I have just been to see a firm that hires out field machines to growers. They want a crop-spraying drone, a multirotor for small, wet or steep plots where a tractor can't go. They plan on 3,000 a year across their depots.

**The work**
- It carries 10 litres (10 kg) of spray and empties the tank within 7 minutes, at 3.5 bar.
- It must hover for 0.16 hours with the full load.
- Take-off mass stays under 25 kg, the limit for the pilots' permits.
- If one rotor stops with the tank full, it must still come down level and under control.

**The people**
- Hirers get half an hour's training. They drop it, overtighten it and put it away dirty. Allow for a landing on one side at twice the loaded weight.
- One person must pack it for the road without tools. Packed, it has 900 x 900 mm of floor in the van and 550 mm of height.
- Tank and battery are seen to at every landing, in gloves and without tools.
- Blades will get broken. A hirer should be able to change one in the field with a single hand tool.

**What it must fit**
- The depots' chargers are for 44.4 V lithium packs.
- Tank caps get lost, so the filler must take the ordinary DIN 61 canister cap (S60 x 6).

**Where it works**
- Air up to 40 °C, dust, and its own spray blown back over it. It is rinsed with a garden hose after each job. The spray may be any common crop chemical in water.

Everything else is open, including how it is made and who supplies it.

---

**1. What the loads are**

I budget 14.0 kg with the battery, so 24.0 kg with spray, and size the lifting parts for the full 25 kg. Each of eight rotors then carries 3.1 kgf. A rotor peaks at 5.1 kgf (50 N), or 40.8 kgf in all, 1.6 times the limit weight. The hard landing puts 2 x 25 x 9.81 = 490 N on one skid, 245 N on each of its two struts.

**2. Eight rotors, because one may stop**

Six larger rotors would need fewer parts. But with one of six dead, lift, tilt and yaw balance only when the opposite rotor gives nothing and the other four carry 25/4 = 6.25 kgf each. Nothing is left to steer with. With one of eight dead, the balance holds with no rotor above 4.5 kgf.

The propellers are 533 mm across. Their motors stand on a 760 mm radius, at least 581 mm apart, which leaves 48 mm between tips.

**3. Forked arms, so that it packs small**

Eight straight arms hinged at the body would each swing about 630 mm. Laid beside the body, they pass the 450 mm half-width of the van space. Instead, four fixed arms fork 368 mm from the centre, and each branch swings only 403 mm from pin to motor. Neighbours fold to 101° and 87.3° and lie side by side in foam clips. The outermost pods then reach 402 mm to each side of the centre.

The fixed arms are 32 x 29 mm carbon tube. Two rotors at peak give 100 N x 576 mm = 58 N m at the frame, or 55 MPa. The branches are 25 x 23 mm tube, at 38 MPa where they leave their sockets.

**4. A folding joint without rattle**

If the hinge pin carried the flight load, its play of at least 0.2 mm over a 25 mm lug would let the motor move 3 mm or more. So the pin only guides the folding. A threaded sleeve (Tr 34 x 3) pulls the branch's shoulder against the fork's end and has to carry 50 N x 369 mm = 18.5 N m. Whether tightening by hand keeps the faces shut under that load, also once the nylon has crept, must be worked out. Six turns by hand free it. A ring on the tube stops it there, so it can't be lost.

**5. Motors and blades**

- **Drive:** direct. At 130 rpm/V, 5,100 rpm takes 39 V of back EMF, within a 44.4 V pack, so a reducer would only add wear. Torque follows thrust: 0.77 N m in hover at 25 kg against 0.8 rated, and 1.25 at full thrust against 1.3 peak. Both pass by only 4% on an estimate, so motor heat at 40 °C must be measured.
- **Controller:** 25 A, for a motor that draws 18 A at its peak.
- **Bearings:** two sealed 688s. Thrust passes from the shaft's clip through a shim, the lower bearing and a spacer to the upper bearing, which bears on a lip in the housing.
- **Blades:** they fold on 6 mm shoulder screws. I estimate a pull of 0.029 kg x (534 rad/s)² x 0.13 m = 1,100 N. The shoulder sits in reamed holes in the motor's bell below and a clamp plate above, so it works in double shear at about 19 MPa. Disc springs hold a folded blade: 130 N x 2 faces x 0.05 x 7 mm = 0.09 N m of friction, against 0.03 N m from its weight.

**6. Cooling in a cloud of spray**

Sealed controllers would need finned housings at the branch ends, where mass costs most. I draw air through a foam filter in the nose, along the hollow arms and out under each motor by a fan on its rotor. A dam keeps drops off the controller, an O-ring closes the pod below the vent slots, and the pod's floor has drains.

**7. A stiff box inside a light skin**

A ribbed tray and cover bolt into a box 43 mm deep that squeezes the four arms. The white shells carry no flight load: pads on the tray pass through holes in the lower shell, so the legs bear on the frame.

**8. Tank, battery and legs share one space**

A flat-topped tank, low enough for the battery above it, would lose 68 x 230 x 270 mm at the front, about 4 litres. This tank has a tall nose, with the filler neck ahead of the body, and a low deck behind for the battery. The pack lifts over a low ridge and slides out at the tail by its grip, once its strap and two plugs are off. It holds 17 Ah, because 12 Ah would hover for only 0.13 h with a fifth left in it. It is 85 mm high, and when lifted 10 mm to clear the ridge it still passes about 14 mm below the leads that cross above it. The floor falls to a sump.

The tank bolts to the legs' lower braces. The struts, 20 x 17 mm tube, lean out 17° to a 442 mm track. The hard landing gives about 64 MPa of bending at the socket's mouth and at the upper brace's peg holes.

**9. Spraying without a boom**

A boom would be one more thing to fold and break. Four nozzles hang under the side motors, where the downwash carries the spray. Two pumps of 0.86 L/min at 3.5 bar feed one front and one rear pair. That is 5 W of hydraulic work each, from 20 W units. Blocked tips could make a pump burst a hose over someone, so each pump has a relief valve in its head that lets the spray back to the suction side at 5 bar. Hose and fittings have still to be shown to bear that at 40 °C.

**10. Leads inside, hoses outside**

The rotors' power and signal leads run inside the arms, with slack for folding. Hoses run below the four branches with nozzles, through eyes on their stop rings, where a leak shows. Each rotor has its own 30 A fuse.

**Making, at 3,000 a year**

- Injection moulding in PA6-GF30: frame, cover, forks, hinge ends, sleeves, pods, fans, blades, leg joints and tank spacers. It asks for draft and even walls. Fork, tee and brace halves are each one piece used twice. Sleeve threads are cut and pod seats drilled afterwards.
- Injection moulding in other plastics: shells (PC-ABS), intake grille (ASA), stop rings (PA6), lamp lenses (PC), nozzle stems (PP-GF30).
- Circuit boards in FR4: distribution, pump and speed controller boards.
- Die casting in A380, with turned seats: motor bases and bells.
- Blow moulding in HDPE: tank, with spin-welded fittings.
- Turning: shafts, hinge bushes, bearing spacers.
- Sheet work: blade clamps, radar bracket.
- Moulded or die-cut: rubber and foam.
- Bought: carbon tube, motor kits, bearings, pumps, nozzle bodies and tips, battery, avionics, radar, connectors, canister cap, screws.

**Assembly**

1. Build the motors and controllers aside.
2. Close each fork on its arm and hinge ends, then add tubes, sleeves, rings and pods.
3. Plug the leads in with the pod open, then shut it with the motor.
4. Fit the boards in the frame, lay in the arms and bolt the cover down.
5. Add lower shell, legs, upper shell and intake.
6. Fit pumps and radar to the tank and hang it between the legs.
7. Add nozzles, hoses, blades and battery.

For service, two screws with one hex key free a rotor's clamp and both blades.

**Check against the brief**

| Target | Verdict |
|---|---|
| 10 litres | To be tested; estimated at 11.4 to the brim |
| Empty in 7 min at 3.5 bar | 10/1.72 = 5.8 min; hose losses to be tested |
| Hover 0.16 h | Not yet shown: hover power and the pack must be measured. It holds 17 x 44.4 = 755 Wh, and a fifth stays in it. Hover power grows with weight to the power 1.5, from 3,250 W at 22.6 kg to 3,250 x (24/22.6)^1.5 = 3,560 W at 24.0 kg, so 755 x 0.8 / 3,560 = 0.17 h. At 25 kg it is 3,780 W and 0.16 h. Air at 40 °C takes about 4% more power than at 15 °C, which leaves 0.16 h at 24.0 kg but 0.15 h at 25 kg |
| Under 25 kg | Not yet shown: 24.0 kg on budget, but the pieces may add 0.9 kg, which makes 24.9 kg. The pack may weigh no more than its 5.2 kg, and the whole machine must be weighed. Filled to the brim it would weigh 25.4 kg even on budget, so the tank needs a 10-litre mark |
| One rotor stopped | Thrust suffices (4.5 of 5.1 kgf), above rated torque, so land at once; to be tested |
| Landing on one side | To be tested; the struts bend at about 64 MPa by sum |
| Packed 900 x 900 x 550 mm | Met: about 805 x 805 x 477 |
| No tools to pack, fill or change battery | Met; handling in gloves to be tested |
| Blade change with one tool | Met for the tool, missed for safety: nothing stops a hirer fitting a blade of the wrong hand, which would push down instead of lifting, or the right one upside down, with its trailing edge first. Blade roots and their seats must be keyed by hand and by face, so that a wrong blade can't be screwed down; that takes two kinds of bell. A key sunk in the 4.5 mm root would lift a wrong blade by less than the screw's 6 mm of thread, which would still catch and pull it tight. A deeper root, or a key that bars the screw itself, has to be worked out |
| 44.4 V, DIN 61 cap | Met |
| 40 °C, dust, spray, rinsing | To be tested after two changes here and those to gaps or boards and to pump converters below. Solvents in sprays can crack the PC-ABS shells, ASA grille and PC lenses and swell the EPDM seals, which need resistant materials; the belly needs a drain |
| Drops, overtightening, dirt, short training | Not yet shown: the buyer must name a drop height, the torque that strips sleeves and blade screws must be worked out, and new hirers must try dirty threads |

**Weak spots still open**

- Hover time falls short at 25 kg in hot air, so mass must come off or the pack must hold more.
- The pack's 5.2 kg and 195 x 151 x 85 mm are limits that a supplier has yet to confirm for 17 Ah. They take 145 Wh/kg and 300 Wh/L.
- Some cooling air, perhaps a quarter, enters past the filter at hinges and drains, so the gaps must be sealed or the boards coated.
- The pump converters may run within about 15 °C of their limit at peak current, and need more cooling or a higher rating.
- If sleeves tightened by hand can't keep the folding joints shut, the joints need wider faces.
- There is no empty-tank sensor; I have to ask the buyer whether one is needed.
- The tank's wall may be thin at the chin, so the first ones must be cut and measured.

The model that follows doesn't yet have the keyed blades and bells, the tank's mark, the belly's drain, the resistant materials or the changes that the weak spots call for, and I won't release it until they are in.

design.py (build123d, millimetres) builds the pieces and their assembly, and ends with product, the parts list, where each made piece names the folder of its shop programs. Its other words: bodies: what moves as one, the first standing still; joins: how the copies of a body hold; joints: a tree, each at 0 in the pose drawn; stops: copies that meet at the end of a range; cables: drawn only; order: each copy with the way it comes from, and how far; show: about six seconds of the product at work; carries: the load of its use; yearly: how many are made in a year; spec: the ratings, loads, sizes and flows of such a product; drives: what moves each axis; tools: tool points with their payload; balances: it walks, flies, swims or balances; tolerances: datums, sizes and fits that matter, by piece. Part 1 of 4:

FILE: design.py
"""Eight-rotor crop sprayer, 10 litres: four forked arms, eight folding branches, four nozzles. The nose points to -y."""

import functools
import math

from build123d import *


# ---- Layout
ARM_Z = 408  # height of the arms' axes
FORK_R, FORK_ANGLE, BRANCH_L = 368, 41, 443  # centre to fork, half the fork's opening, fork to motor
NOZZLE_AT = (0, 3, 4, 7)  # the four side branches
BLADE_HEADING = (25, 20, -30, 50, 55, -52, 32, 3)
DRAFT, SHUT_OFF, GLUE, LEAD_IN, DRILL_POINT = 1, 3.5, 0.1, 0.5, 118
WALL_FILLET, RIB_FILLET = 1.2, 0.8  # inside corners of the mouldings
M3_CLEAR, M4_CLEAR, ST_CLEAR, ST_PILOT = 3.4, 4.5, 3.2, 2.4  # ST: 2.9 mm screws for plastics
FINE_CLEAR, FINE_PILOT = 2.4, 1.8  # 2.2 mm screws for plastics
NUTS = {3: (5.5, 2.4, 4), 4: (7, 3.2, 5)}  # ISO 10511: across flats, steel, overall
NUT_BOSS_D, NUT_PLAY, NUT_SUNK, PLASTIC_PRESS = {3: 9.4, 4: 11.6}, 0.2, 2.5, 0.04  # every nut lies in a hexagon pocket

# ---- Carbon tubes
ARM_D, ARM_WALL, ARM_START = 32, 1.5, 68
BRANCH_D, BRANCH_WALL = 25, 1
LEG_D, LEG_WALL = 20, 1.5
KEY_W, KEY_L, PEG_PLAY = 3, 6, 0.1  # keys and pegs clock each tube in its socket

# ---- Centre frame and its cover, bolted to a closed box, from the arms' plane
FRAME_HALF, FRAME_R, FRAME_TOP, FRAME_BOTTOM = 107.5, 126, -0.1, -24
FRAME_FLOOR, FRAME_RIB, FRAME_DRAFT, FRAME_EDGE_R = 2.5, 3.2, 0.6, 2
COVER_TOP, COVER_EDGE, COVER_SEAT_Z, COVER_WAY = 19, 2.5, 7, (14, 9)
BAY_HALF, BAY_R, BAY_WINDOW_D = 58.5, 64.5, 64
CHANNEL_HALF, CHANNEL_POCKETS = 17, ((ARM_START, 76), (79, 97), (100, 122.5))
FRAME_BOLTS = [(along, side * 22.5) for along in (77, 115) for side in (-1, 1)]
FRAME_BOSS_D, FRAME_NUT_Z, FRAME_HEAD_D = 10.6, -17.5, 7.4
SPIGOT_AT, FRAME_SPIGOT, SPIGOT_PLAY, SPIGOT_FLOAT = FRAME_BOLTS[0], (7.2, 2.5), 0.2, 0.6  # four spigots in slots that point to the centre locate the cover, however each moulding shrinks, and carry the shear
ARM_PEGS, ARM_PEG_D = [(86, 0), (106, 0)], 5  # they key the inner arm against the rotors' twist
POST_D, LEG_PAD_D, LEG_PAD_HOLE, LEG_NUT_Z, LEG_RIB_Y = 6.5, 9, 10, (-19.5, -15), 7
FLOOR_TOP = FRAME_BOTTOM + FRAME_FLOOR

# ---- Boards and avionics
BOARD_T, POWER_BOARD_T = 1.6, 2
POWER_BOARD_Z, POWER_BOARD_HALF, POWER_BOARD_R = -13, 56, 61
POWER_BOARD_HOLES = [(48, 0), (0, 48), (-48, 0), (0, -48)]
BATTERY_PADS, SUPPLY_PAD, SIGNAL_PAD, AVIONICS_PAD = [(-13, -23), (13, -23)], (9, 22), (38, 0), (-30, 18)
PUMP_BOARD_Y, PUMP_BOARD_Z = 83, POWER_BOARD_Z
PUMP_BOARD_PLAN = [(-24, -18), (24, -18), (54, 12), (54, 18), (-54, 18), (-54, 12)]
PUMP_BOARD_HOLES, PUMP_WINDOW = [(-46, 12), (46, 12), (0, -13)], (70, 14)
PUMP_PORTS, PUMP_PORT_ROW, PUMP_SIGNAL_AT = {"right": 27, "left": -27, "radar": -13, "supply": 13}, 11, (0, 13)
ARM_PLUG, ARM_PLUG_R, ARM_PLUG_SIDE = (15, 6, 16), 47, 9  # length, width, height of socket and plug, mated; it pulls out upward
POD_PLUG = (22, 14, 6)
PHASE_PLUG = (6, 13, 12)
ARM_PLUG_PINS, POD_PLUG_PINS, PHASE_PLUG_PINS = [(4.2, 0), (-0.8, 0)], [(-8, 4.2), (-8, -0.8)], [(0, 3.5), (0, 0), (0, -3.5)]  # the power pins, plus first; the lead leaves along +x
PIN_HOLE, LEAD_HOLE = 1.9, 4.6
CONTROLLER, CONTROLLER_PAD = (39, 58, 15), (34, 34, 8)
RECEIVER, RECEIVER_Y = (44, 32, 14), -84
RADIO, RADIO_X = (30, 48, 13), -80
COMPASS_S, COMPASS_D, COMPASS_L, COMPASS_WAY_X, COMPASS_WAY_SIZE = 70, 16.8, 30, -7.4, (4.4, 8)  # inside the foot of the left front strut, 300 mm from the battery's leads

# ---- Shells, from the arms' plane
SHELL_PLAN = [(64, -132, 24), (114, -80, 24), (121, 0, 200), (114, 80, 24), (64, 132, 24)]
SHELL_TOP, SHELL_EDGE_R, SHELL_BOTTOM, SHELL_WALL, SHELL_DRAFT = 22.5, 12, -56, 2.4, 3
BELLY_SECTION = [(74, SHELL_BOTTOM, 14), (130, -14), (130, 5)]
BELLY_EDGE_R, LIP_H, LIP_PLAY = 5, 2, 0.1
ROOT_R, ROOT_END, ROOT_HOLE_R = 25.5, 141, 19  # the round shoulders at the four arms
ROOT_PROFILE = [(62, 19), (116, ROOT_R - 0.5), (ROOT_END - 0.8, ROOT_R, 3), (ROOT_END, 0)]
RECESS_X, RECESS_Y = 76.5, 68  # room for the leg sockets
SHELL_SCREWS = [(x, y) for x in (-59, 59) for y in (-116, 116)]
PILLAR_D, PILLAR_BORE, PILLAR_CAP = 9.6, 6.2, 2.5
SHELL_INSERT_D, SHELL_INSERT_L, SHELL_BOSS_D = 4, 5.7, 8.6
GROMMET_R, GROMMET_LIP = 21.5, 2
LEAD_AT, LEAD_HOLE_D, LEAD_GRIP = (0, -20), 26, 0.3
BATTERY_LEAD, PUMP_LEAD, RADAR_LEAD = (6, -3.5, 6.3), (6, 5, 3.5), (0, 7, 3)  # where each passes the grommet, and its diameter
INTAKE_Z, INTAKE, INTAKE_WINDOW, INTAKE_DRAFT, INTAKE_SCREW_X, INTAKE_PILOT_L = -32, (102, 40), (85, 33), 12, 47, 12
GRILLE_T, GRILLE_WALL, GRILLE_DEPTH, GRILLE_BARS = 2, 1.5, 14, (6, 4)
FILTER_T, PAD_CORNER_R = 12, 3

# ---- Fork and folding joint: u along the branch from the fork's centre, v toward the side it folds to
FORK_WALL, FORK_TOP, FORK_SOCKET, FORK_BOSS_H, FORK_PEG_X = 3, 16.5, (-58, -18), 15, -38
FORK_SCREWS = [(x, y) for x in (-50, -26) for y in (-20, 20)] + [(29, 0)]
PIN_U, PIN_V, LUG_R, FOLD = 40, 16, 6, 107  # at FOLD the pod meets the next inner arm
BUSH_D, BUSH_BORE, BUSH_CHAMFER, HINGE_PLAY = 6, 4.2, 0.3, 0.2
TONGUE_R, TONGUE_FROM, TONGUE_BORE_R = 12.5, 34, 9.5
TONGUE_LIP_U, TONGUE_LIP_V = 32, 0.5  # on the hinge's open side a lip reaches into the fork's channel and closes the air duct
STUB_R, STUB_END, STUB_COLLAR, CHEEK_V = 16.2, 74, (53, 57, 17.4), 7.5
THREAD_D, THREAD_PITCH, THREAD_ANGLE, THREAD_CLEAR, THREAD_FROM = 34, 3, 30, 0.25, 58  # Tr 34 x 3 on the fork's stubs
BRANCH_FROM, HINGE_END_R, HINGE_END_TO, HINGE_END_CONE = 79, 15.35, 111, 1.6
SLEEVE_R, SLEEVE_END, SLEEVE_GRIP, SLEEVE_RIBS, SLEEVE_TURNS, SLEEVE_RELIEF = 19.5, 115, (66, 103), 12, 6, 4
RING_W, RING_WALL, RING_SLIT, RING_EARS, RING_SCREW_Z, RING_EYE = 6, 2.2, 1.4, (-3.7, 6.2), -18, (4.2, -27)
RING_U = SLEEVE_END + SLEEVE_TURNS * THREAD_PITCH + RING_W / 2
HOSE_D = 8

# ---- Foam storage clips, on every second branch
CLIP_U = {0: 180, 2: 270, 4: 270, 6: 270}
CLIP_T, CLIP_SPAN, CLIP_MOUTH, CLIP_GRIP = 28, 58, 17, 2
CLIP_PLAN = [(23, -80, 5), (37, -36, 20), (37, 6, 20), (19, 35, 6)]

# ---- Pod, from the motor's axis and the arms' plane
POD_R, POD_TOP, POD_BOTTOM, POD_WALL, POD_EDGE_R = 38, 16, -17, 2.2, 3.5
NECK_R, NECK_END, NECK_STOP, NECK_WAY_R = 15.2, -84, -40, 10.5
NECK_SCREWS, NECK_LUG_H, NECK_SLIT, NECK_SLIT_TO = [(-77, 17.5), (-61, 17.5)], 7, 1.2, -53
KEY_X, KEY_Z, KEY_HOLE = -46.5, -18.5, 3.1  # the screw under the neck that clocks the pod on its tube
LENS, LENS_Z, LENS_STEP, LENS_SUNK, LENS_SEAT_R = (40, 13), -1, 1.5, 0.2, POD_R - 1.6
BASE_SCREW_R, BASE_SEAT_Z = 27, 9.5
ESC_Z, ESC_R, ESC_HOLES, ESC_NOTCH_R = -5.3, 32.5, [(0, -27), (0, 27)], 6.4
ESC_PLUG_X, PHASE_PLUG_X = -22, 21
STEM_SCREWS = [(0, -13), (0, 13)]
DRAINS, DRAIN_D = [(-29, 0), (29, 0)], 2.5
POD_SEAL_BORE, POD_SEAL_CORD, POD_LEAD_IN = 66, 3, (0.7, 1.5)  # an O-ring shuts the pod under the vent ring's slots
LENS_FLUTES, LENS_FLUTE_PITCH = 7, 4.5
LENS_RELIEF = (4, 0.8)  # a notch under the lens's seat takes the stub of its gate, and the glue fills it

# ---- Motor, from the arms' plane
BASE_FLOOR, BASE_WINDOW, BASE_SPOKE, BASE_BOSS_D = (14, 16.5), (14, 28), 9, 7.5
DAM_R, DAM_TOP = (28.8, 30.2), 20  # keeps what comes in at the vent ring off the speed controller
SKIRT_R, SKIRT_H = (31.8, 33.3), 4  # under the floor, for the pod's O-ring
VENT_TOP, VENT_R, VENT_BORE_R, VENT_SLOTS, VENT_SLOT = 24.5, (37.7, 36.4), 34.6, 32, (4.2, 21.5)
TUBE_R, TUBE_TOP, TUBE_LIP_D, STATOR_SEAT_D = 11.8, 44, 14, 21
BEARING_BORE, BEARING_D, BEARING_W, BEARING_Z, RACE_R = 8, 16, 5, (14.5, 37.5), 5.35  # 688, sealed
BEARING_SEAT_D, SPACER_WALL, CAST_STOCK, CAST_DRAFT = BEARING_D - 0.015, 1, 0.4, 3  # the seat is N7
STATOR_D, STATOR_H, STATOR_Z, STATOR_SLOTS, COIL_END, POLES, AIR_GAP = 60, 10, 31, 24, 3.5, 28, 0.4
BELL_R, YOKE_R, YOKE_Z = 34, 32.4, (25.5, 46)
BELL_TOP, BELL_PAD, BELL_PAD_R, BELL_WALL, BELL_SPIGOT_Z, BELL_HUB_D, BELL_NOSE_D = 52, 56, 27.5, 2, 43, 14, 10.4
BELL_BOSS_D, BELL_BOSS_Z, BELL_RIBS = 11, 45.5, 6
SHAFT_END, SHAFT_HEAD_D, SHAFT_GROOVE_D, CLIP_THICK, SHIM_T, WAVE_T, PRESS = 10.5, 10.8, 7, 0.9, 0.5, 0.5, 0.02
FAN_Z, FAN_VANES, FAN_VANE_T, FAN_SHROUD, FAN_SPIGOT = 18, 24, 1.3, 1.5, 3

# ---- Propeller, 21 x 7 inch
PROP_D, PIVOT_R, PIVOT_D, BLADE_FOLD = 533, 18, 6, 105
CLAMP_HOLE, PIVOT_POSITION = 6.02, 0.04  # 6 E7 in the clamp, 6 H7 in the bell
ROOT_W, ROOT_T, ROOT_L, WASHER_D, WASHER_T, CLAMP_T = 24, 4.5, 24, 18, 1, 2
BLADE_BUSH_D, BLADE_BUSH_L = 9, 6
SHOULDER_L, SHOULDER_THREAD, SHOULDER_LEAD, SHOULDER_HEAD = 14, 6, 0.6, (10, 3)
DISC_D, DISC_BORE, DISC_T, DISC_FREE, DISC_FITTED = 12.5, 6.2, 0.35, 1.6, 1.15  # a pair in series: 130 N, and 0.45 of travel each way for the stack's 0.33 of scatter
TRAILING_EDGE = 1
# from the pivot: span, leading edge, trailing edge, pitch angle, thickness, camber, rise. 50 N at 5,100 rpm and 1.25 N m; hover at 3,900 rpm
# The rise sets each section on the line along which spin and thrust pull together, so that the neck isn't bent
BLADE_ROWS = [(8, 9, -9, 0, 3.4, 0.4, -0.4), (22, 10, -12, 1, 4.2, 0.5, -0.4), (36, 12, -21, 10, 4.1, 1.1, 0.2), (50, 15, -34, 18, 3.9, 2, 1.4), (66, 16, -36, 19, 3.7, 2.3, 2), (86, 15.5, -34, 15.5, 3.4, 2.2, 2.2),
              (112, 14.5, -30, 12.5, 3.2, 1.9, 2.6), (144, 13.5, -25, 10, 2.9, 1.7, 3.2), (180, 12, -20, 8, 2.5, 1.4, 3.8), (216, 10, -15.5, 7, 2.1, 1.1, 4), (PROP_D / 2 - PIVOT_R, 8, -12, 6, 1.7, 0.8, 4)]
BLADE_Z = BELL_PAD + WASHER_T + ROOT_T / 2
CLAMP_Z = BELL_PAD + 2 * WASHER_T + ROOT_T

# ---- Nozzle, from the arms' plane
STEM_D, STEM_END, STEM_FLANGE, STEM_THREAD, STEM_PITCH, STEM_THREAD_L = 18, -68, (20, 36, 4.5), 12, 1.5, 16.5
VALVE_SEAL_T, VALVE_SEAL_FITTED, VALVE_THREAD_L = 1.5, 1.2, 14
INLET_Z, INLET_X, INLET_D, INLET_THREAD, INLET_PITCH, INLET_THREAD_L, TAIL_L = -32, -15, 13, 8, 1, 9.5, 18
VALVE_D, VALVE_Z, VALVE_KNOB, VALVE_END, VALVE_THREAD = 16, -86, (28, -21, -36), -113, 18
NOZZLE_CAP_D, NOZZLE_CAP_Z, TIP_END = 27, (-103, -125), -131

# ---- Landing gear: s along the strut from the skid's axis
SKID_X, SKID_Z, SKID_L, LEG_LEAN, STRUT_Y = 221, 16, 480, 17, 42
SKID_SLEEVE_L, SKID_SLEEVE_END, SKID_SLEEVE_GRIP, SKID_SLEEVE_DIMPLE = 128, 7, 1, (12, 2.5)
TEE_WALL, TEE_L, TEE_H, TEE_SCREW, TEE_BOSS_H = 2.8, 46, 44, 16.5, 7.5
BRACE_S, BRACE_L, BRACE_W, BRACE_COLLAR, BRACE_GAP, BRACE_BOSS_H, BRACE_SCREWS = (166, 242), 152, 18, 26, 0.4, 6.5, (24, 65)
BRACE_SLOT, BRACE_SLOT_PITCH = (4, 8), 14
BRACE_PEG_D = 4  # carries the tank's weight into the strut
SOCKET_L, SOCKET_FLANGE, SOCKET_PLAN, SOCKET_GUSSET_Y, SOCKET_SCREWS = 50, 4.4, (-30, 14, 21), 6.3, [(-26, 0), (-9, -14), (-9, 14)]
SOCKET_D, SOCKET_DRAFT, SOCKET_FILLET = LEG_D + 2 * TEE_WALL + 0.8, 0.6, 1
SOCKET_ROOF, SOCKET_WAY_X = 2.8, -3  # a roof keeps water out of the strut, and leaves a way for the compass's lead under the shell
SOCKET_GUSSETS = [(10, 29, 19, 1.5), (-3, 28.7, 18.7, 1.4), (-35, 13.8, 14.1, 1.1)]  # each row: height, reach inward and aside, half the thickness
SOCKET_Z = ARM_Z + FRAME_BOTTOM - SHELL_WALL
SOCKET_S = (SOCKET_Z - SKID_Z) / math.cos(math.radians(LEG_LEAN))
SOCKET_X = SKID_X - SOCKET_S * math.sin(math.radians(LEG_LEAN))
STRUT_FROM, STRUT_SHORT = 11, 8
TIE_S, TIE, TIE_REACH = 296, (4.8, 1.2), 11  # a cable tie on each rear strut keeps hoses and leads out of the battery's way

# ---- Tank, from a point under the body's middle
TANK_Z, TANK_HALF, TANK_WALL, TANK_EDGE_R, TANK_CORNER_R, FOOT_R = 206, 135, 2.5, 29, 32, 2
TANK_FRONT, NOSE_BACK, TANK_REAR, NOSE_TOP, DECK_TOP = -230, 0, 210, 72, 4
NOSE_BOTTOM, SUMP, SUMP_BOTTOM, TAIL_BOTTOM = -48, (16, 62), -87, -76  # the floor falls 10 degrees from the chin to the sump
NOSE_CREASE, NOSE_RAKE = 8, (10, 20)  # the nose's foremost line, and how far it falls back above and below
RIDGE_Y, RIDGE = 166, (180, 22, 7)  # stops the battery
FILLER_Y, FILLER_D, FILLER_H = -160, 55.5, 20  # DIN 61 canister neck, S60 x 6
FILLER_PITCH, FILLER_TURNS, FILLER_THREAD_Z, BEAD_H, BEAD_W = 6, 1.5, -12, 2.25, (3, 1.2)  # the thread starts this far under the neck's rim
SEAT_DEPTH, SEAT_D = 48, 26  # the four dimples for the mounts, from the struts' plane
TANK_INSERT_D, TANK_INSERT_FLANGE, TANK_INSERT_L, MOUNT_PILOT = 9, (18, 2.5), 12, (7, 3)
OUTLET_AT, OUTLET_HOLE, VENT_AT, VENT_HOLE, REAR_Z, BLOW_HOLE = (24, sum(SUMP) / 2), 20, (20, -90), 12, -37, 14
SPACER_D, SPACER_FOOT, PILOT_PRESS = 12, 3, 0.1
LID_BORE, LID_WALL, LID_H, LID_RIBS = 61, 2.3, 18, 16
SEAL_D, SEAL_BORE, SEAL_T, SEAL_SQUEEZE = LID_BORE + 0.4, 47, 2, 0.4
PUMP_X, PUMP_FOOT_X, PUMP_AXIS_Z, PUMP_D, PUMP_FOOT_T = 72, 24, 21, 34, 3
PUMP_MOTOR_Y, PUMP_HEAD_Y, PUMP_PLUG_Y, PUMP_PORT_Y, PUMP_INLET_Y, TEE_Z = -44, (8, 44), -26, 18, 36, 10
RADAR, BRACKET_T, BRACKET_UP, BRACKET_OUT, RADAR_SCREW_X = (60, 46, 20), 2, 26, 56, 21
BATTERY, BATTERY_PAD, BATTERY_GRIP = (195, 151, 85), (170, 120, 3), (120, 36, 10, 36)  # grip: width, reach, bar, height on the pack
BATTERY_Y, BATTERY_Z, STRAP_Y, STRAP_W, STRAP_T = NOSE_BACK + 2.5 + BATTERY[1] / 2, DECK_TOP + 2, 92, 25, 1.5
PLUG_AT, PLUG, PIN_D, PIN_L, SHROUD_D = [(-62, -58), (62, -58)], (30, 13, 12), 7, 14, 11  # minus, plus: an AS150 pair, one pole male and one female
LEAD_PLUG, LEAD_PLUG_PIN = (20, 10, 10), (6, 5)

ON_END = (Align.CENTER, Align.CENTER, Align.MIN)
FLIP = Rot(180, 0, 0)
ACROSS = Plane.YZ.location


def slope(angle):
    return math.tan(math.radians(angle))


def turned(point, angle):
    """A point of the plane, turned about the origin."""
    return (*tuple(Vector(*point[:2]).rotate(Axis.Z, angle))[:2], *point[2:])


def both_sides(points):
    """An outline from its half on +x."""
    return [*points, *((-p[0], *p[1:]) for p in reversed(points) if p[0])]


def both_hands(points):
    """An outline from its half on +y."""
    return [*points, *((p[0], -p[1], *p[2:]) for p in reversed(points) if p[1])]


def oblong(x0, x1, y0, y1, *r):
    return [(x0, y0, *r), (x1, y0, *r), (x1, y1, *r), (x0, y1, *r)]


def centred(w, h, *r):
    return oblong(-w / 2, w / 2, -h / 2, h / 2, *r)


def octagon(half, diagonal, *r):
    corner = diagonal * math.sqrt(2) - half
    return [turned(p, a) for a in range(0, 360, 90) for p in ((half, corner, *r), (corner, half, *r))]


def outline(points, plane=Plane.XY, inset=0):
    """A closed sketch through points (x, y) or (x, y, corner radius), drawn smaller all round by inset."""
    flat = [Vector(*p[:2]) for p in points]
    hand = math.copysign(1, sum(a.cross(b).Z for a, b in zip(flat, flat[1:] + flat[:1])))
    corners = []
    for before, here, after, p in zip(flat[-1:] + flat, flat, flat[1:] + flat[:1], points):
        a, b = (Vector(0, 0, hand).cross(edge.normalized()) for edge in (here - before, after - here))
        corners.append((here + (a + b) * inset / (1 + a.dot(b)), len(p) > 2 and p[2] - math.copysign(1, a.cross(b).Z * hand) * inset))
    with BuildSketch(plane) as sketch:
        Polygon(*[at for at, _ in corners][:: int(hand)], align=None)
        for at, radius in corners:
            if radius > 0:
                fillet(sketch.vertices().sort_by_distance(at)[0], radius)
    return sketch.sketch


def drafted(points, z0, z1, mode=Mode.ADD, draft=DRAFT, inset=0):
    """Feature: the outline at z0, drawn to z1 with draft."""
    with BuildPart() as prism:
        loft([outline(points, Plane.XY.offset(z0), inset), outline(points, Plane.XY.offset(z1), inset + abs(z1 - z0) * slope(draft))], ruled=True)
    add(prism.part, mode=mode)


def boss(d, z0, z1, mode=Mode.ADD, draft=DRAFT):
    """Feature: a round boss or cored hole, d across at z0, with draft toward z1."""
    height = abs(z1 - z0)
    with Locations(Pos(0, 0, z0) * Rot(180 * (z1 < z0), 0, 0)):
        if draft:
            Cone(d / 2, d / 2 - height * slope(draft), height, align=ON_END, mode=mode)
        else:
            Cylinder(d / 2, height, align=ON_END, mode=mode)


def pocket(points, rim, floor, draft, radius=WALL_FILLET):
    """Feature: a drafted pocket whose floor is rounded into its walls."""
    with BuildPart() as core:
        drafted(points, rim, floor, draft=draft)
        fillet(core.faces().sort_by(Axis.Z)[0 if floor < rim else -1].edges(), radius)
    add(core.part, mode=Mode.SUBTRACT)


def footed(half, floor, top, draft):
    """Half the section of a rib or boss, half wide at the floor that it is rounded into."""
    foot, sunk = half + RIB_FILLET + 0.1, floor - math.copysign(0.5, top - floor)
    return [(0, sunk), (foot, sunk), (foot, floor), (half, floor, RIB_FILLET), (half - abs(top - floor) * slope(draft), top), (0, top)]


def rod(d, z0, z1):
    boss(d, z0, z1, draft=0)


def bore(d, z0, z1):
    boss(d, z0, z1, Mode.SUBTRACT, 0)


def about_z(points, mode=Mode.ADD, inset=0):
    """Feature: the profile (r, z) revolved about Z."""
    with BuildPart() as ring:
        revolve(outline(points, Plane.XZ, inset), Axis.Z)
    add(ring.part, mode=mode)


def about_x(points, mode=Mode.ADD):
    """Feature: the profile (x, r) revolved about X."""
    with BuildPart() as ring:
        revolve(outline(points), Axis.X)
    add(ring.part, mode=mode)


def corners(radius=0):
    return PolarLocations(radius, 4, 45)


def hexagon(flats):
    return [turned((flats / math.sqrt(3), 0), a) for a in range(0, 360, 60)]


def nut_pocket(d, seat, mouth, play=NUT_PLAY, draft=DRAFT):
    """Feature: a pocket that keeps a nut from turning, and also takes a cap screw's head."""
    drafted(hexagon(NUTS[d][0] + play), seat, mouth, Mode.SUBTRACT, -draft)


def tube_keys(r0, r1, z0, z1):
    """Feature: two keys on the floor of a socket, for the notches in a tube's end."""
    with PolarLocations(0, 2):
        drafted(oblong(r0, r1, -KEY_W / 2, KEY_W / 2), z0, z1, draft=0.5)


def helix_ridge(section, pitch, turns):
    """The section (r, z) swept up a right-hand helix about Z that starts toward +x."""
    with BuildPart(mode=Mode.PRIVATE) as ridge:
        with BuildLine() as path:
            Helix(pitch, pitch * turns, section[0][0])
        sweep(outline(section, Plane.XZ), path=path.line, is_frenet=True)
    return ridge.part


# ================================================================ Body

LEG_HOLES = [(side * (SOCKET_X + x), strut + y) for side in (1, -1) for strut in (-STRUT_Y, STRUT_Y) for x, y in SOCKET_SCREWS]
LEG_NUT_TURN = Rot(0, 0, 30)  # a flat toward the frame's wall
COMPASS_WAY = (-SOCKET_X - COMPASS_WAY_X, -STRUT_Y)
CHANNEL_CLEAR = (CHANNEL_HALF + FRAME_RIB) * math.sqrt(2)
PUMP_BOARD_POSTS = [(x, PUMP_BOARD_Y + y) for x, y in PUMP_BOARD_HOLES]


def frame_bays(rim, floor):
    """Feature: the four side bays and the pockets of the four arm channels, in the frame and in its cover."""
    near, far, clear = BAY_HALF + FRAME_RIB, FRAME_HALF - FRAME_RIB, CHANNEL_CLEAR
    with PolarLocations(0, 4):
        pocket(both_hands([(near, near - clear, 2), (far - FRAME_RIB, far - FRAME_RIB - clear, 2), (far, far - 2 * FRAME_RIB - clear, 2)]), rim, floor, FRAME_DRAFT)
    with corners():
        for start, end in CHANNEL_POCKETS:
            pocket(oblong(start, end, -CHANNEL_HALF, CHANNEL_HALF, 2), rim, floor, FRAME_DRAFT)


def arm_seats():
    with corners():
        about_x(oblong(ARM_START + 1, FRAME_R + 1, 0, ARM_D / 2), Mode.SUBTRACT)
        about_x(oblong(BAY_R - 1, ARM_START + 1, 0, ARM_D / 2 - ARM_WALL), Mode.SUBTRACT)  # way for the leads


def make_centre_frame():
    """Ribbed tray with four arm channels and five bays."""
    spigot_d, spigot_h = FRAME_SPIGOT
    with BuildPart() as slot:
        with BuildSketch(Plane.XY.offset(FRAME_TOP)):
            SlotCenterToCenter(SPIGOT_FLOAT, spigot_d + SPIGOT_PLAY)
        extrude(amount=-spigot_h, taper=DRAFT)
    with BuildPart() as frame:
        drafted(octagon(FRAME_HALF, FRAME_R, 4), FRAME_TOP, FRAME_BOTTOM, draft=FRAME_DRAFT)
        fillet(frame.edges().group_by(Axis.Z)[0], FRAME_EDGE_R)
        pocket(octagon(BAY_HALF, BAY_R, 3), FRAME_TOP, FLOOR_TOP, FRAME_DRAFT)
        frame_bays(FRAME_TOP, FLOOR_TOP)
        for y in (side * (STRUT_Y + off) for side in (-1, 1) for off in (-LEG_RIB_Y, LEG_RIB_Y)):  # ribs over the leg sockets
            start = abs(y) + CHANNEL_CLEAR - 2
            with BuildPart(mode=Mode.PRIVATE) as rib:
                extrude(outline(both_sides(footed(FRAME_RIB / 2, FLOOR_TOP, FRAME_TOP - 2, FRAME_DRAFT)[1:-1]), Plane.YZ), FRAME_HALF - FRAME_RIB / 2 - start)
            with PolarLocations(0, 2), Locations((start, y)):
                add(rib.part)
        with corners(), Locations(*FRAME_BOLTS):
            boss(FRAME_BOSS_D, FRAME_TOP, FLOOR_TOP, draft=-FRAME_DRAFT)
            about_z(footed(NUT_BOSS_D[4] / 2 + 0.3, FLOOR_TOP, FRAME_NUT_Z + FRAME_FLOOR, DRAFT))
        with Locations(*LEG_HOLES), Locations(LEG_NUT_TURN):
            about_z(footed(NUT_BOSS_D[4] / 2, FLOOR_TOP, LEG_NUT_Z[1], DRAFT))
            boss(LEG_PAD_D, FRAME_BOTTOM, FRAME_BOTTOM - SHELL_WALL)  # passes through the shell, so that the socket bears on the frame
            nut_pocket(4, *LEG_NUT_Z, -PLASTIC_PRESS, 0.5)
            boss(M4_CLEAR, FRAME_BOTTOM - SHELL_WALL, LEG_NUT_Z[0], Mode.SUBTRACT, -0.5)
        with corners(), Locations(*FRAME_BOLTS):
            nut_pocket(4, FRAME_NUT_Z, FRAME_BOTTOM)
            boss(M4_CLEAR, FRAME_NUT_Z, FRAME_TOP, Mode.SUBTRACT, -FRAME_DRAFT)
        with corners(), Locations(Pos(*SPIGOT_AT) * Rot(0, 0, math.degrees(math.atan2(*SPIGOT_AT[::-1])))):
            add(slot.part, mode=Mode.SUBTRACT)
        arm_seats()
        for posts, top in ((POWER_BOARD_HOLES, POWER_BOARD_Z), (PUMP_BOARD_POSTS, PUMP_BOARD_Z)):
            with Locations(*posts):
                about_z(footed(POST_D / 2, FLOOR_TOP, top, DRAFT))
                bore(ST_PILOT, top, FLOOR_TOP)
        bore(BAY_WINDOW_D, FRAME_BOTTOM, FLOOR_TOP)  # cooling air and leads
        with Locations((0, PUMP_BOARD_Y + PUMP_PORT_ROW)):
            drafted(centred(*PUMP_WINDOW, 3), FLOOR_TOP, FRAME_BOTTOM, Mode.SUBTRACT)
        with Locations(COMPASS_WAY):
            drafted(centred(*COMPASS_WAY_SIZE, 2), FLOOR_TOP + WALL_FILLET, FRAME_BOTTOM, Mode.SUBTRACT)
    return frame.part


def make_frame_cover():
    """Closes the frame to a box, and squeezes the four arms as sixteen bolts draw it home; the plugs are reached through its window."""
    rim, ceiling, (spigot_d, spigot_h) = -FRAME_TOP, COVER_TOP - FRAME_FLOOR, FRAME_SPIGOT
    with BuildPart() as cover:
        drafted(octagon(FRAME_HALF, FRAME_R, 4), rim, COVER_TOP, draft=FRAME_DRAFT)
        chamfer(cover.edges().group_by(Axis.Z)[-1], COVER_EDGE)
        drafted(octagon(BAY_HALF, BAY_R, 3), rim, COVER_TOP, Mode.SUBTRACT, FRAME_DRAFT)
        frame_bays(rim, ceiling)
        with PolarLocations(BAY_HALF + FRAME_RIB / 2, 4):  # ways for the leads from the side bays
            drafted(centred(2 * FRAME_RIB, COVER_WAY[0]), rim, COVER_WAY[1], Mode.SUBTRACT, 5)
        with corners(), Locations(*FRAME_BOLTS):
            about_z(footed(FRAME_BOSS_D / 2 + (ceiling - rim) * slope(FRAME_DRAFT), ceiling, rim, FRAME_DRAFT))
        with corners(), Locations(SPIGOT_AT):
            about_z([(0, rim), (spigot_d / 2, rim), (spigot_d / 2 - 0.04, rim - spigot_h + LEAD_IN), (spigot_d / 2 - 0.3, rim - spigot_h), (0, rim - spigot_h)])
        with corners(), Locations(*FRAME_BOLTS):
            boss(M4_CLEAR, COVER_SEAT_Z, rim - spigot_h, Mode.SUBTRACT, -FRAME_DRAFT)
            boss(FRAME_HEAD_D, COVER_SEAT_Z, COVER_TOP, Mode.SUBTRACT, -FRAME_DRAFT)
        arm_seats()
        with corners(), Locations(*ARM_PEGS):
            boss(ARM_PEG_D, ceiling, ARM_D / 2 - ARM_WALL - 0.7)
    return cover.part


def arm_roots(inset):
    """Feature: the four round shoulders of a shell."""
    (x0, r0), (x1, r1), (x2, r2, edge), (x3, _) = ROOT_PROFILE
    with corners():
        about_x([(x0, 0), (x0, r0 - inset), (x1, r1 - inset), (x2 - inset, r2 - inset, edge - inset), (x3 - inset, 0)])


@functools.cache
def lid_form(inset):
    """The upper shell as one solid, smaller by inset."""
    with BuildPart() as form:
        drafted(both_sides(SHELL_PLAN), 0, SHELL_TOP - inset, draft=SHELL_DRAFT, inset=inset)
        fillet(form.edges().group_by(Axis.Z)[-1], SHELL_EDGE_R - inset)
        arm_roots(inset)
        split(bisect_by=Plane.XY)
    return form.part


@functools.cache
def belly_form(inset):
    """The lower shell as one solid, smaller by inset."""
    ceiling, nose = FRAME_BOTTOM - SHELL_WALL, SHELL_PLAN[-1][1]
    with BuildPart() as recess:
        drafted(oblong(RECESS_X, nose + 20, -RECESS_Y, RECESS_Y, 6), ceiling + inset, SHELL_BOTTOM - 2, draft=-SHELL_DRAFT, inset=-inset)
        fillet(recess.edges().group_by(Axis.Z)[-1], WALL_FILLET + inset)
    with BuildPart() as form:
        drafted(both_sides(SHELL_PLAN), 0, SHELL_BOTTOM + inset, draft=SHELL_DRAFT, inset=inset)
        fillet(form.edges().group_by(Axis.Z)[0], BELLY_EDGE_R - inset)
        extrude(outline(both_sides([(BELLY_SECTION[0][0] - 4, SHELL_BOTTOM - 3), *BELLY_SECTION[1:]]), Plane.XZ, inset), nose + 10, both=True, mode=Mode.INTERSECT)
        fillet(form.edges(Select.NEW), WALL_FILLET + SHELL_WALL - inset)
        with PolarLocations(0, 2):
            add(recess.part, mode=Mode.SUBTRACT)
        fillet(form.edges(Select.NEW), WALL_FILLET)
        arm_roots(inset)
        split(bisect_by=Plane.XY, keep=Keep.BOTTOM)
    return form.part


def arm_openings():
    with corners():
        about_x(oblong(ROOT_END - 12, ROOT_END + 1, 0, ROOT_HOLE_R), Mode.SUBTRACT)


def make_upper_shell():
    plan, ceiling = both_sides(SHELL_PLAN), SHELL_TOP - SHELL_WALL
    with BuildPart() as lip:  # runs inside the lower shell's rim, from shoulder to shoulder
        extrude(outline(plan, inset=SHELL_WALL / 2 + LIP_PLAY), -LIP_H)
        extrude(outline(plan, inset=SHELL_WALL), -LIP_H, mode=Mode.SUBTRACT)
        with corners(ROOT_END):
            Box(2 * ROOT_R, 2 * ROOT_R + 4, 4 * LIP_H, mode=Mode.SUBTRACT)
    with BuildPart() as shell:
        add(lid_form(0))
        add(lid_form(SHELL_WALL), mode=Mode.SUBTRACT)
        add(lip.part)
        with Locations(*SHELL_SCREWS):
            boss(SHELL_BOSS_D, ceiling + 0.5, 0, draft=0.6)
            bore(SHELL_INSERT_D, 0, SHELL_INSERT_L + 1)
            boss(SHELL_INSERT_D - 0.3, SHELL_INSERT_L + 1, ceiling - 1, Mode.SUBTRACT, 0.6)
        with GridLocations(0, 2 * CONTROLLER[0], 1, 2):  # ribs under the crown
            drafted(centred(CONTROLLER[1], SHELL_WALL * 0.6), ceiling + 0.5, ceiling - 3)
        arm_openings()
    return shell.part


NOSE = Pos(0, SHELL_PLAN[0][1] - INTAKE_Z * slope(SHELL_DRAFT), INTAKE_Z) * Rot(90 + SHELL_DRAFT, 0, 0)  # z out of the nose's face


def make_lower_shell(drilled=True):
    floor, nose = SHELL_BOTTOM + SHELL_WALL, SHELL_PLAN[0][1]
    with BuildPart() as fittings:
        with Locations(*SHELL_SCREWS):
            about_z(footed(PILLAR_D / 2 - floor * slope(0.6), floor, 0, 0.6))
        with GridLocations(2 * INTAKE_SCREW_X, 0, 2, 1):  # ribs for the grille's screws
            drafted(oblong(-2.6, 2.6, nose, nose + 10), SHELL_BOTTOM, INTAKE_Z + 3, draft=0.6)
        add(belly_form(SHELL_WALL / 2), mode=Mode.INTERSECT)
    with BuildPart() as rebate:
        extrude(outline(both_sides(SHELL_PLAN), inset=SHELL_WALL / 2), -LIP_H - LIP_PLAY)
    with BuildPart() as shell:
        add(belly_form(0))
        add(belly_form(SHELL_WALL), mode=Mode.SUBTRACT)
        add(rebate.part, mode=Mode.SUBTRACT)
        add(fittings.part)
        with Locations(*SHELL_SCREWS):
            boss(PILLAR_BORE, -PILLAR_CAP, SHELL_BOTTOM, Mode.SUBTRACT, -0.6)
            bore(M3_CLEAR, 0, -PILLAR_CAP)
        arm_openings()
        with Locations(NOSE):
            drafted(centred(*INTAKE_WINDOW, 3), -SHELL_WALL - 1, 1, Mode.SUBTRACT, -INTAKE_DRAFT, 0.1)
            if drilled:
                with GridLocations(2 * INTAKE_SCREW_X, 0, 2, 1):
                    about_z([(0, 1), (FINE_PILOT / 2, 1), (FINE_PILOT / 2, -INTAKE_PILOT_L), (0, -INTAKE_PILOT_L - FINE_PILOT * 0.3)], Mode.SUBTRACT)
        with Locations(*LEG_HOLES):
            bore(LEG_PAD_HOLE, FRAME_BOTTOM, FRAME_BOTTOM - SHELL_WALL)
        with Locations(COMPASS_WAY):
            drafted(centred(*COMPASS_WAY_SIZE, 2), FRAME_BOTTOM, FRAME_BOTTOM - SHELL_WALL, Mode.SUBTRACT)
        with Locations(LEAD_AT):
            bore(LEAD_HOLE_D, SHELL_BOTTOM, floor)
    return shell.part


def grommet_profile(bore_r, hole_r, lip_r, wall):
    return [(bore_r, -wall - GROMMET_LIP), (lip_r, -wall - GROMMET_LIP, 0.8), (lip_r, -wall), (hole_r, -wall), (hole_r, 0), (lip_r, 0), (lip_r, GROMMET_LIP, 1.2), (bore_r, GROMMET_LIP, 0.5)]


def make_arm_grommet():
    with BuildPart() as grommet:
        about_z(grommet_profile(ARM_D / 2 - 0.3, ROOT_HOLE_R + 0.3, GROMMET_R, SHELL_WALL))
    return grommet.part


def make_lead_grommet():
    """Closes the belly and grips the five leads that leave it. A knife cut from each hole to the rim lets its lead in"""
    with BuildPart() as grommet:
        about_z([*grommet_profile(0, LEAD_HOLE_D / 2, LEAD_HOLE_D / 2 + 1.5, SHELL_WALL)[:-1], (0, GROMMET_LIP)])
        for x, y, d in both_sides([BATTERY_LEAD, PUMP_LEAD, RADAR_LEAD]):
            with Locations((x, y)):
                bore(d - LEAD_GRIP, GROMMET_LIP, -SHELL_WALL - GROMMET_LIP)
    return grommet.part


GRILLE_ROOM = [size - 2 * GRILLE_WALL - 0.6 for size in INTAKE_WINDOW]


def make_intake_grille():
    across, up = GRILLE_BARS
    width, height = (size - 3 for size in GRILLE_ROOM)
    with BuildPart() as grille:
        drafted(centred(*INTAKE, 3), 0, GRILLE_T, draft=3)
        drafted(centred(*INTAKE_WINDOW, 3), 0, -GRILLE_DEPTH, draft=0.6, inset=0.2)
        drafted(centred(*GRILLE_ROOM, 1.5), 0, -GRILLE_DEPTH, Mode.SUBTRACT, -0.6, 0.2)
        fillet(grille.edges().filter_by_position(Axis.Z, 0, 0).filter_by(lambda edge: abs(edge.center().X) < INTAKE_SCREW_X and abs(edge.center().Y) < INTAKE_WINDOW[1] / 2), RIB_FILLET)
        with BuildSketch():
            with GridLocations((width + GRILLE_WALL) / across, (height + GRILLE_WALL) / up, across, up):
                RectangleRounded((width + GRILLE_WALL) / across - GRILLE_WALL, (height + GRILLE_WALL) / up - GRILLE_WALL - 1, 1)
        extrude(amount=GRILLE_T, mode=Mode.SUBTRACT)
        with GridLocations(2 * INTAKE_SCREW_X, 0, 2, 1):
            bore(FINE_CLEAR, 0, GRILLE_T)
    return grille.part


def pad(width, length, thickness):
    with BuildPart() as sheet:
        extrude(outline(centred(width, length, PAD_CORNER_R)), thickness)
    return sheet.part


def make_air_filter():
    """Open-cell foam, cut a little larger than its box."""
    return pad(GRILLE_ROOM[0] + 0.6, GRILLE_ROOM[1] + 0.6, FILTER_T)


def make_controller_pad():
    """Damps the inertial unit."""
    return pad(*CONTROLLER_PAD)


def make_distribution_board():
    with BuildPart() as board:
        extrude(outline(octagon(POWER_BOARD_HALF, POWER_BOARD_R)), POWER_BOARD_T)
        with Locations(*POWER_BOARD_HOLES):
            bore(ST_CLEAR, 0, POWER_BOARD_T)
        with Locations(*BATTERY_PADS):
            bore(LEAD_HOLE, 0, POWER_BOARD_T)
        with corners(ARM_PLUG_R), GridLocations(0, 2 * ARM_PLUG_SIDE, 1, 2), Locations(*ARM_PLUG_PINS):
            bore(PIN_HOLE, 0, POWER_BOARD_T)
    return board.part


def make_pump_board():
    with BuildPart() as board:
        extrude(outline(PUMP_BOARD_PLAN), BOARD_T)
        with Locations(*PUMP_BOARD_HOLES):
            bore(ST_CLEAR, 0, BOARD_T)
    return board.part


# ================================================================ Forks and folding joints

CHANNEL_R = TONGUE_R + HINGE_PLAY


def on_branch(u, v, *r):
    return turned((u, v, *r), FORK_ANGLE)


def branch_way(reach):
    """Feature: the channel for a hinge end, and the opening in the fork's side through which it folds, whose edge leans; in u and v."""
    foot, tip = ((PIN_U + x, PIN_V + y) for x, y in (turned((along, LUG_R + HINGE_PLAY), FOLD + 3) for along in (0, reach - PIN_U)))
    about_x(oblong(8, reach, 0, CHANNEL_R))
    drafted([(TONGUE_FROM - 0.3, 0.2), (reach, 0.2), (reach, tip[1]), tip, foot], CHANNEL_R, 0, draft=-SHUT_OFF)


FORK_SOCKET_R, FORK_EAR = ARM_D / 2 + FORK_WALL, PIN_V + LUG_R + FORK_WALL
THREAD_ROOT_R, NUT_MINOR_R, NUT_MAJOR_R = (THREAD_D - THREAD_PITCH) / 2 - THREAD_CLEAR, (THREAD_D - THREAD_PITCH) / 2, THREAD_D / 2 + THREAD_CLEAR
RELIEF_D, RELIEF_FROM, THREAD_CHAMFER = 2 * NUT_MAJOR_R + 0.1, STUB_END, 2


def thread_width(r, play):
    """Width at radius r of the stub's tooth (play < 0), or of the sleeve's groove (play > 0)."""
    return THREAD_PITCH / 2 + 2 * (THREAD_D / 2 - THREAD_PITCH / 4 - r) * slope(THREAD_ANGLE / 2) + play


def lock_thread(r0, r1, play, mode):
    """Feature: the lock's thread about Z between two radii, turn by turn, from before the sleeve's mouth to past the stub's end."""
    turn = helix_ridge(both_hands([(r, thread_width(r, play) / 2) for r in (r0, r1)]), THREAD_PITCH, 1)
    for k in range(-1, math.ceil((STUB_END - THREAD_FROM) / THREAD_PITCH)):
        add(Pos(0, 0, THREAD_FROM + k * THREAD_PITCH) * turn, mode=mode)


def threaded_stub():
    """One of a fork's stubs, whole, along Z."""
    start, end, collar_r = STUB_COLLAR
    with BuildPart(mode=Mode.PRIVATE) as stub:
        rod(2 * THREAD_ROOT_R, THREAD_FROM - 2 * THREAD_PITCH, STUB_END + 2 * THREAD_PITCH)
        lock_thread(THREAD_ROOT_R - 0.3, THREAD_D / 2, -THREAD_CLEAR / 2, Mode.ADD)
        about_z([(0, end - 1), (collar_r - 0.2, end - 1), (collar_r - 0.2, STUB_END - 1.2), (THREAD_ROOT_R + 0.1, STUB_END), (0, STUB_END)], Mode.INTERSECT)
        about_z([(0, 0), (STUB_R, 0), (STUB_R, start), (collar_r, start + 1), (collar_r, end), (0, end + 0.6)])
    return stub.part


@functools.cache
def fork_form():
    """Half a fork as one solid: the inner arm's socket, the two threaded stubs, and the ears for the pivots."""
    (start, stop), socket_r, ear, (collar, _, collar_r) = FORK_SOCKET, FORK_SOCKET_R, FORK_EAR, STUB_COLLAR
    crotch = CHEEK_V / math.sin(math.radians(FORK_ANGLE))
    with BuildPart() as arm:
        add(ACROSS * threaded_stub())
        with Locations((STUB_END / 2, CHEEK_V + collar_r / 2)):
            Box(2 * STUB_END, collar_r, 2 * collar_r, mode=Mode.SUBTRACT)
    with BuildPart() as fork:
        about_x([(start, 0), (start, ARM_D / 2), (start + 1, socket_r), (stop + 2, socket_r), (stop + 5, FORK_TOP - 1), (stop + 5, 0)])
        for side in (Location(), FLIP):
            add(side * Rot(0, 0, FORK_ANGLE) * arm.part)
        split(bisect_by=Plane.XY)
        drafted(both_hands([(stop, socket_r + 3.5, 2), on_branch(PIN_U - 11, ear, 8), on_branch(PIN_U + 7.5, ear, 8), on_branch(collar - 1, CHEEK_V - 1), on_branch(collar - 1, -CHEEK_V + 1), (crotch, 0)]), 0, FORK_TOP)
        with Locations(Rot(0, 0, FORK_ANGLE), Rot(0, 0, -FORK_ANGLE)):  # ribs
            drafted(oblong(-1, collar - 4, -1, 1), FORK_TOP, FORK_TOP + 2, draft=5)
        drafted(oblong(stop + 3, 1.5, -1.1, 1.1), FORK_TOP, FORK_TOP + 2, draft=5)
        drafted(both_hands([(crotch, 0), on_branch(PIN_U + 6, -STUB_R + 2), (PIN_U - 2, 0)]), 0, FORK_WALL - 0.5)  # web in the crotch
        with Locations(*FORK_SCREWS):
            boss(NUT_BOSS_D[3], 0, FORK_BOSS_H)
        with Locations(*both_hands([on_branch(PIN_U, PIN_V)])):
            boss(NUT_BOSS_D[4], FORK_TOP, FORK_TOP + NUT_SUNK)
    return fork.part

def make_fork_half():
    """Upper and lower half are the same piece."""
    (start, stop), socket_r, ear = FORK_SOCKET, FORK_SOCKET_R, FORK_EAR
    with BuildPart() as side:  # what is cut for one branch
        with Locations(Rot(0, 0, FORK_ANGLE)):
            branch_way(STUB_END + 2)
            with Locations((PIN_U, PIN_V)):
                boss(2 * (LUG_R + HINGE_PLAY) + 0.2, 0, CHANNEL_R)
                rod(BUSH_BORE, 0, FORK_TOP + 1)
                drafted(hexagon(NUTS[4][0] + NUT_PLAY), FORK_TOP, FORK_TOP + NUT_SUNK + 1, draft=-DRAFT)
    with BuildPart() as fork:
        add(fork_form())
        with Locations(*FORK_SCREWS):
            boss(M3_CLEAR + 0.3, 0, FORK_BOSS_H - NUT_SUNK, Mode.SUBTRACT, 0.6)
            nut_pocket(3, FORK_BOSS_H - NUT_SUNK, FORK_BOSS_H + 1)
        about_x([(start - 1, 0), (start - 1, ARM_D / 2 + GLUE / 2), (stop, ARM_D / 2 + GLUE / 2), (stop + 0.2, CHANNEL_R - 1), (stop + FORK_WALL + 1, CHANNEL_R - 1), (stop + FORK_WALL + 1, 0)], Mode.SUBTRACT)
        pocket(both_hands([(stop + FORK_WALL, socket_r + 1.5, 2), on_branch(PIN_U - 11.5, ear - FORK_WALL, 2), on_branch(TONGUE_FROM - FORK_WALL, CHEEK_V), on_branch(TONGUE_FROM - FORK_WALL, FORK_WALL - CHEEK_V, 2), ((CHEEK_V - FORK_WALL) / math.sin(math.radians(FORK_ANGLE)), 0, 1)]), 0, CHANNEL_R + 0.6, DRAFT, FORK_WALL / 2)
        add(side.part, mode=Mode.SUBTRACT)
        add(side.part.mirror(Plane.XZ), mode=Mode.SUBTRACT)
        with Locations((FORK_PEG_X, 0)):  # clocks the inner arm
            boss(ARM_PEG_D, ARM_D / 2 + 0.5, ARM_D / 2 - ARM_WALL - 0.7)
    return fork.part


def hinge_way():
    """The bore of a hinge end: the way for air and lead, then the branch tube's socket."""
    socket_r = BRANCH_D / 2 + GLUE / 2
    return [(TONGUE_FROM, TONGUE_BORE_R), (BRANCH_FROM, TONGUE_BORE_R + 0.45), (BRANCH_FROM, socket_r), (HINGE_END_TO - LEAD_IN, socket_r + 0.28), (HINGE_END_TO, socket_r + LEAD_IN)]


def make_hinge_end():
    """The root of a branch: a hollow tongue with the hinge's lug, a shoulder that meets the fork's stub, and a cone for the lock sleeve."""
    gusset_to = STUB_COLLAR[1] - 1
    with BuildPart() as lip:
        about_x([(TONGUE_LIP_U, TONGUE_BORE_R), (TONGUE_LIP_U + 0.2, TONGUE_R), (PIN_U, TONGUE_R), hinge_way()[0]])
        split(bisect_by=Plane.ZX.offset(TONGUE_LIP_V))
    with BuildPart() as end:
        about_x([(TONGUE_FROM + 0.2, TONGUE_R - 1), (PIN_U, TONGUE_R), (STUB_END, TONGUE_R), (STUB_END, HINGE_END_R), (HINGE_END_TO - HINGE_END_CONE, HINGE_END_R), (HINGE_END_TO, HINGE_END_R - HINGE_END_CONE), *hinge_way()[::-1]])
        add(lip.part)
        with Locations(ACROSS * Rot(0, 0, 90)):
            tube_keys(TONGUE_BORE_R + 1, BRANCH_D / 2 + 1, BRANCH_FROM, BRANCH_FROM + KEY_L)
        extrude(outline([(PIN_U, TONGUE_R - 2), (gusset_to, TONGUE_R - 2), (gusset_to, TONGUE_R), (PIN_U + 2, PIN_V + LUG_R - 1)]), 2, both=True)
        with Locations((PIN_U, PIN_V)):
            for top in (-TONGUE_R, TONGUE_R):
                boss(2 * LUG_R - 0.1, 0, top, draft=0.6)
                boss(BUSH_D + HINGE_PLAY, 0, top, Mode.SUBTRACT, -0.5)
    return end.part


def make_hinge_bush():
    """The pivot screw clamps it between the fork's halves, and the lug turns on it."""
    r, half = BUSH_D / 2, CHANNEL_R
    with BuildPart() as bush:
        about_z([(BUSH_BORE / 2, -half), (r - BUSH_CHAMFER, -half), (r, BUSH_CHAMFER - half), (r, half - BUSH_CHAMFER), (r - BUSH_CHAMFER, half), (BUSH_BORE / 2, half)])
    return bush.part


def make_lock_sleeve(threaded=True):
    """Union nut: it screws onto the fork's stub, and its inner cone presses the hinge end's shoulder against the stub's end. Its z is the branch's u."""
    (grip0, grip1), neck_r, guide_r = SLEEVE_GRIP, BRANCH_D / 2 + 0.5, NUT_MINOR_R - (0 if threaded else 0.1)
    cone = HINGE_END_TO - HINGE_END_CONE + HINGE_END_R  # on the cone, u = cone - r
    with BuildPart() as sleeve:
        about_z([(0, THREAD_FROM), (SLEEVE_R - 0.2, THREAD_FROM), (SLEEVE_R, grip0), (SLEEVE_R - 0.2, RELIEF_FROM + SLEEVE_RELIEF + 1), (SLEEVE_R - 1.2, grip1), (SLEEVE_R - 1.5, SLEEVE_END - 2), (SLEEVE_R - 3, SLEEVE_END), (0, SLEEVE_END)])
        with PolarLocations(0, SLEEVE_RIBS):
            drafted(oblong(SLEEVE_R - 2.4, SLEEVE_R + 0.5, -1.8, 1.8), grip0, grip1)
        foot_r = guide_r - (0 if threaded else 0.45)
        about_z([(0, THREAD_FROM), (guide_r, THREAD_FROM), (foot_r, cone - foot_r), (neck_r, cone - neck_r), (neck_r + 0.1, SLEEVE_END), (0, SLEEVE_END)], Mode.SUBTRACT)
        if threaded:
            lock_thread(NUT_MINOR_R - 0.3, NUT_MAJOR_R, THREAD_CLEAR / 2, Mode.SUBTRACT)
            r, c = RELIEF_D / 2, THREAD_CHAMFER  # both ends of the thread are chamfered to its root
            about_z([(0, THREAD_FROM), (r, THREAD_FROM), (r - c, THREAD_FROM + c), (r - c, RELIEF_FROM - c), (r, RELIEF_FROM), (r, RELIEF_FROM + SLEEVE_RELIEF), (0, RELIEF_FROM + SLEEVE_RELIEF)], Mode.SUBTRACT)
    return sleeve.part


def make_stop_ring():
    """Slit collar that stops the lock sleeve and carries the hose. Its z runs along the branch."""
    head_side, tip_side = RING_EARS
    with BuildPart() as ring:
        with BuildSketch():
            Circle(BRANCH_D / 2 + RING_WALL)
            add(outline(oblong(head_side, tip_side, RING_SCREW_Z - 3.5, 0)))
            with Locations(RING_EYE):
                Circle(HOSE_D / 2 + 2)
                Circle(HOSE_D / 2 + 0.2, mode=Mode.SUBTRACT)
            Circle(BRANCH_D / 2, mode=Mode.SUBTRACT)
            add(outline(oblong(-RING_SLIT / 2, RING_SLIT / 2, RING_SCREW_Z - 4, 0)), mode=Mode.SUBTRACT)
        extrude(amount=RING_W / 2, both=True)
        with Locations(Pos(0, RING_SCREW_Z) * Rot(0, 90, 0)):
            bore(FINE_CLEAR, 0, head_side)
            bore(FINE_PILOT, 0, tip_side)
    return ring.part


def make_storage_clip():
    """Grips its own branch; turned sideways, its second jaw holds the folded neighbour. Its z runs along the branch."""
    half = CLIP_T / 2
    with BuildPart() as clip:
        drafted(both_sides(CLIP_PLAN), 0, half, draft=1.5)
        with Locations((0, 0), (0, -CLIP_SPAN)):
            boss(BRANCH_D - CLIP_GRIP, 0, half, Mode.SUBTRACT, -1.5)
        with Locations((0, 0), Pos(0, -CLIP_SPAN) * Rot(0, 0, 180)):
            drafted(both_sides([(CLIP_MOUTH / 2 - 1, 4), (CLIP_MOUTH / 2 + 2, CLIP_PLAN[-1][1] + 2)]), 0, half, Mode.SUBTRACT, -1.5)
        with Locations((0, -CLIP_SPAN / 2)):
            boss(HOSE_D + 2, 0, half, Mode.SUBTRACT, -1.5)
        mirror(about=Plane.XY)
    return clip.part


# ================================================================ Pods, motors and propellers

POD_FLOOR = POD_BOTTOM + POD_WALL
POD_BORE_R = POD_R - POD_TOP * slope(DRAFT) - POD_WALL + 0.2  # at the rim
LAMP = Pos(0, 0, LENS_Z) * Rot(0, 90, 0) * Rot(0, 0, 90)  # z out through the lamp's window


def neck_way(drilled):
    """The bore of a pod's neck: the branch tube's seat, moulded with draft and then drilled, and the way for air and lead."""
    r, point = BRANCH_D / 2, slope(90 - DRILL_POINT / 2)
    mouth, foot = (r, r) if drilled else (r - 0.2, r - 0.7)
    return [(NECK_END - 1, 0), (NECK_END - 1, r + 1 + LEAD_IN), (NECK_END + LEAD_IN + r - mouth, mouth), (NECK_STOP + (r - foot) * point, foot), (NECK_STOP + (r - NECK_WAY_R) * point, NECK_WAY_R),
            (-POD_R + 5, NECK_WAY_R - 0.1), (-POD_R + 5, 0)]


def lamp_prism(inset, r0, r1, mode):
    """Feature: the lens's oval, smaller by inset, between two radii of the pod."""
    with BuildPart() as patch:
        with BuildSketch(Plane(LAMP)):
            SlotOverall(LENS[0] - 2 * inset, LENS[1] - 2 * inset)
        extrude(amount=r1)
        boss(2 * r1, POD_BOTTOM, POD_TOP, Mode.INTERSECT, 0)
        bore(2 * r0, POD_BOTTOM, POD_TOP)
    add(patch.part, mode=mode)


def lens_relief(reach, mode):
    """Feature: the notch in the lower edge of the lens's seat, out to a radius."""
    width, depth = LENS_RELIEF
    with BuildPart() as notch:
        extrude(outline(centred(width, 2 * depth, 0.5), Plane.YZ.shift_origin((0, 0, LENS_Z - LENS[1] / 2))), reach)
        bore(2 * LENS_SEAT_R, POD_BOTTOM, POD_TOP)
    add(notch.part, mode=mode)
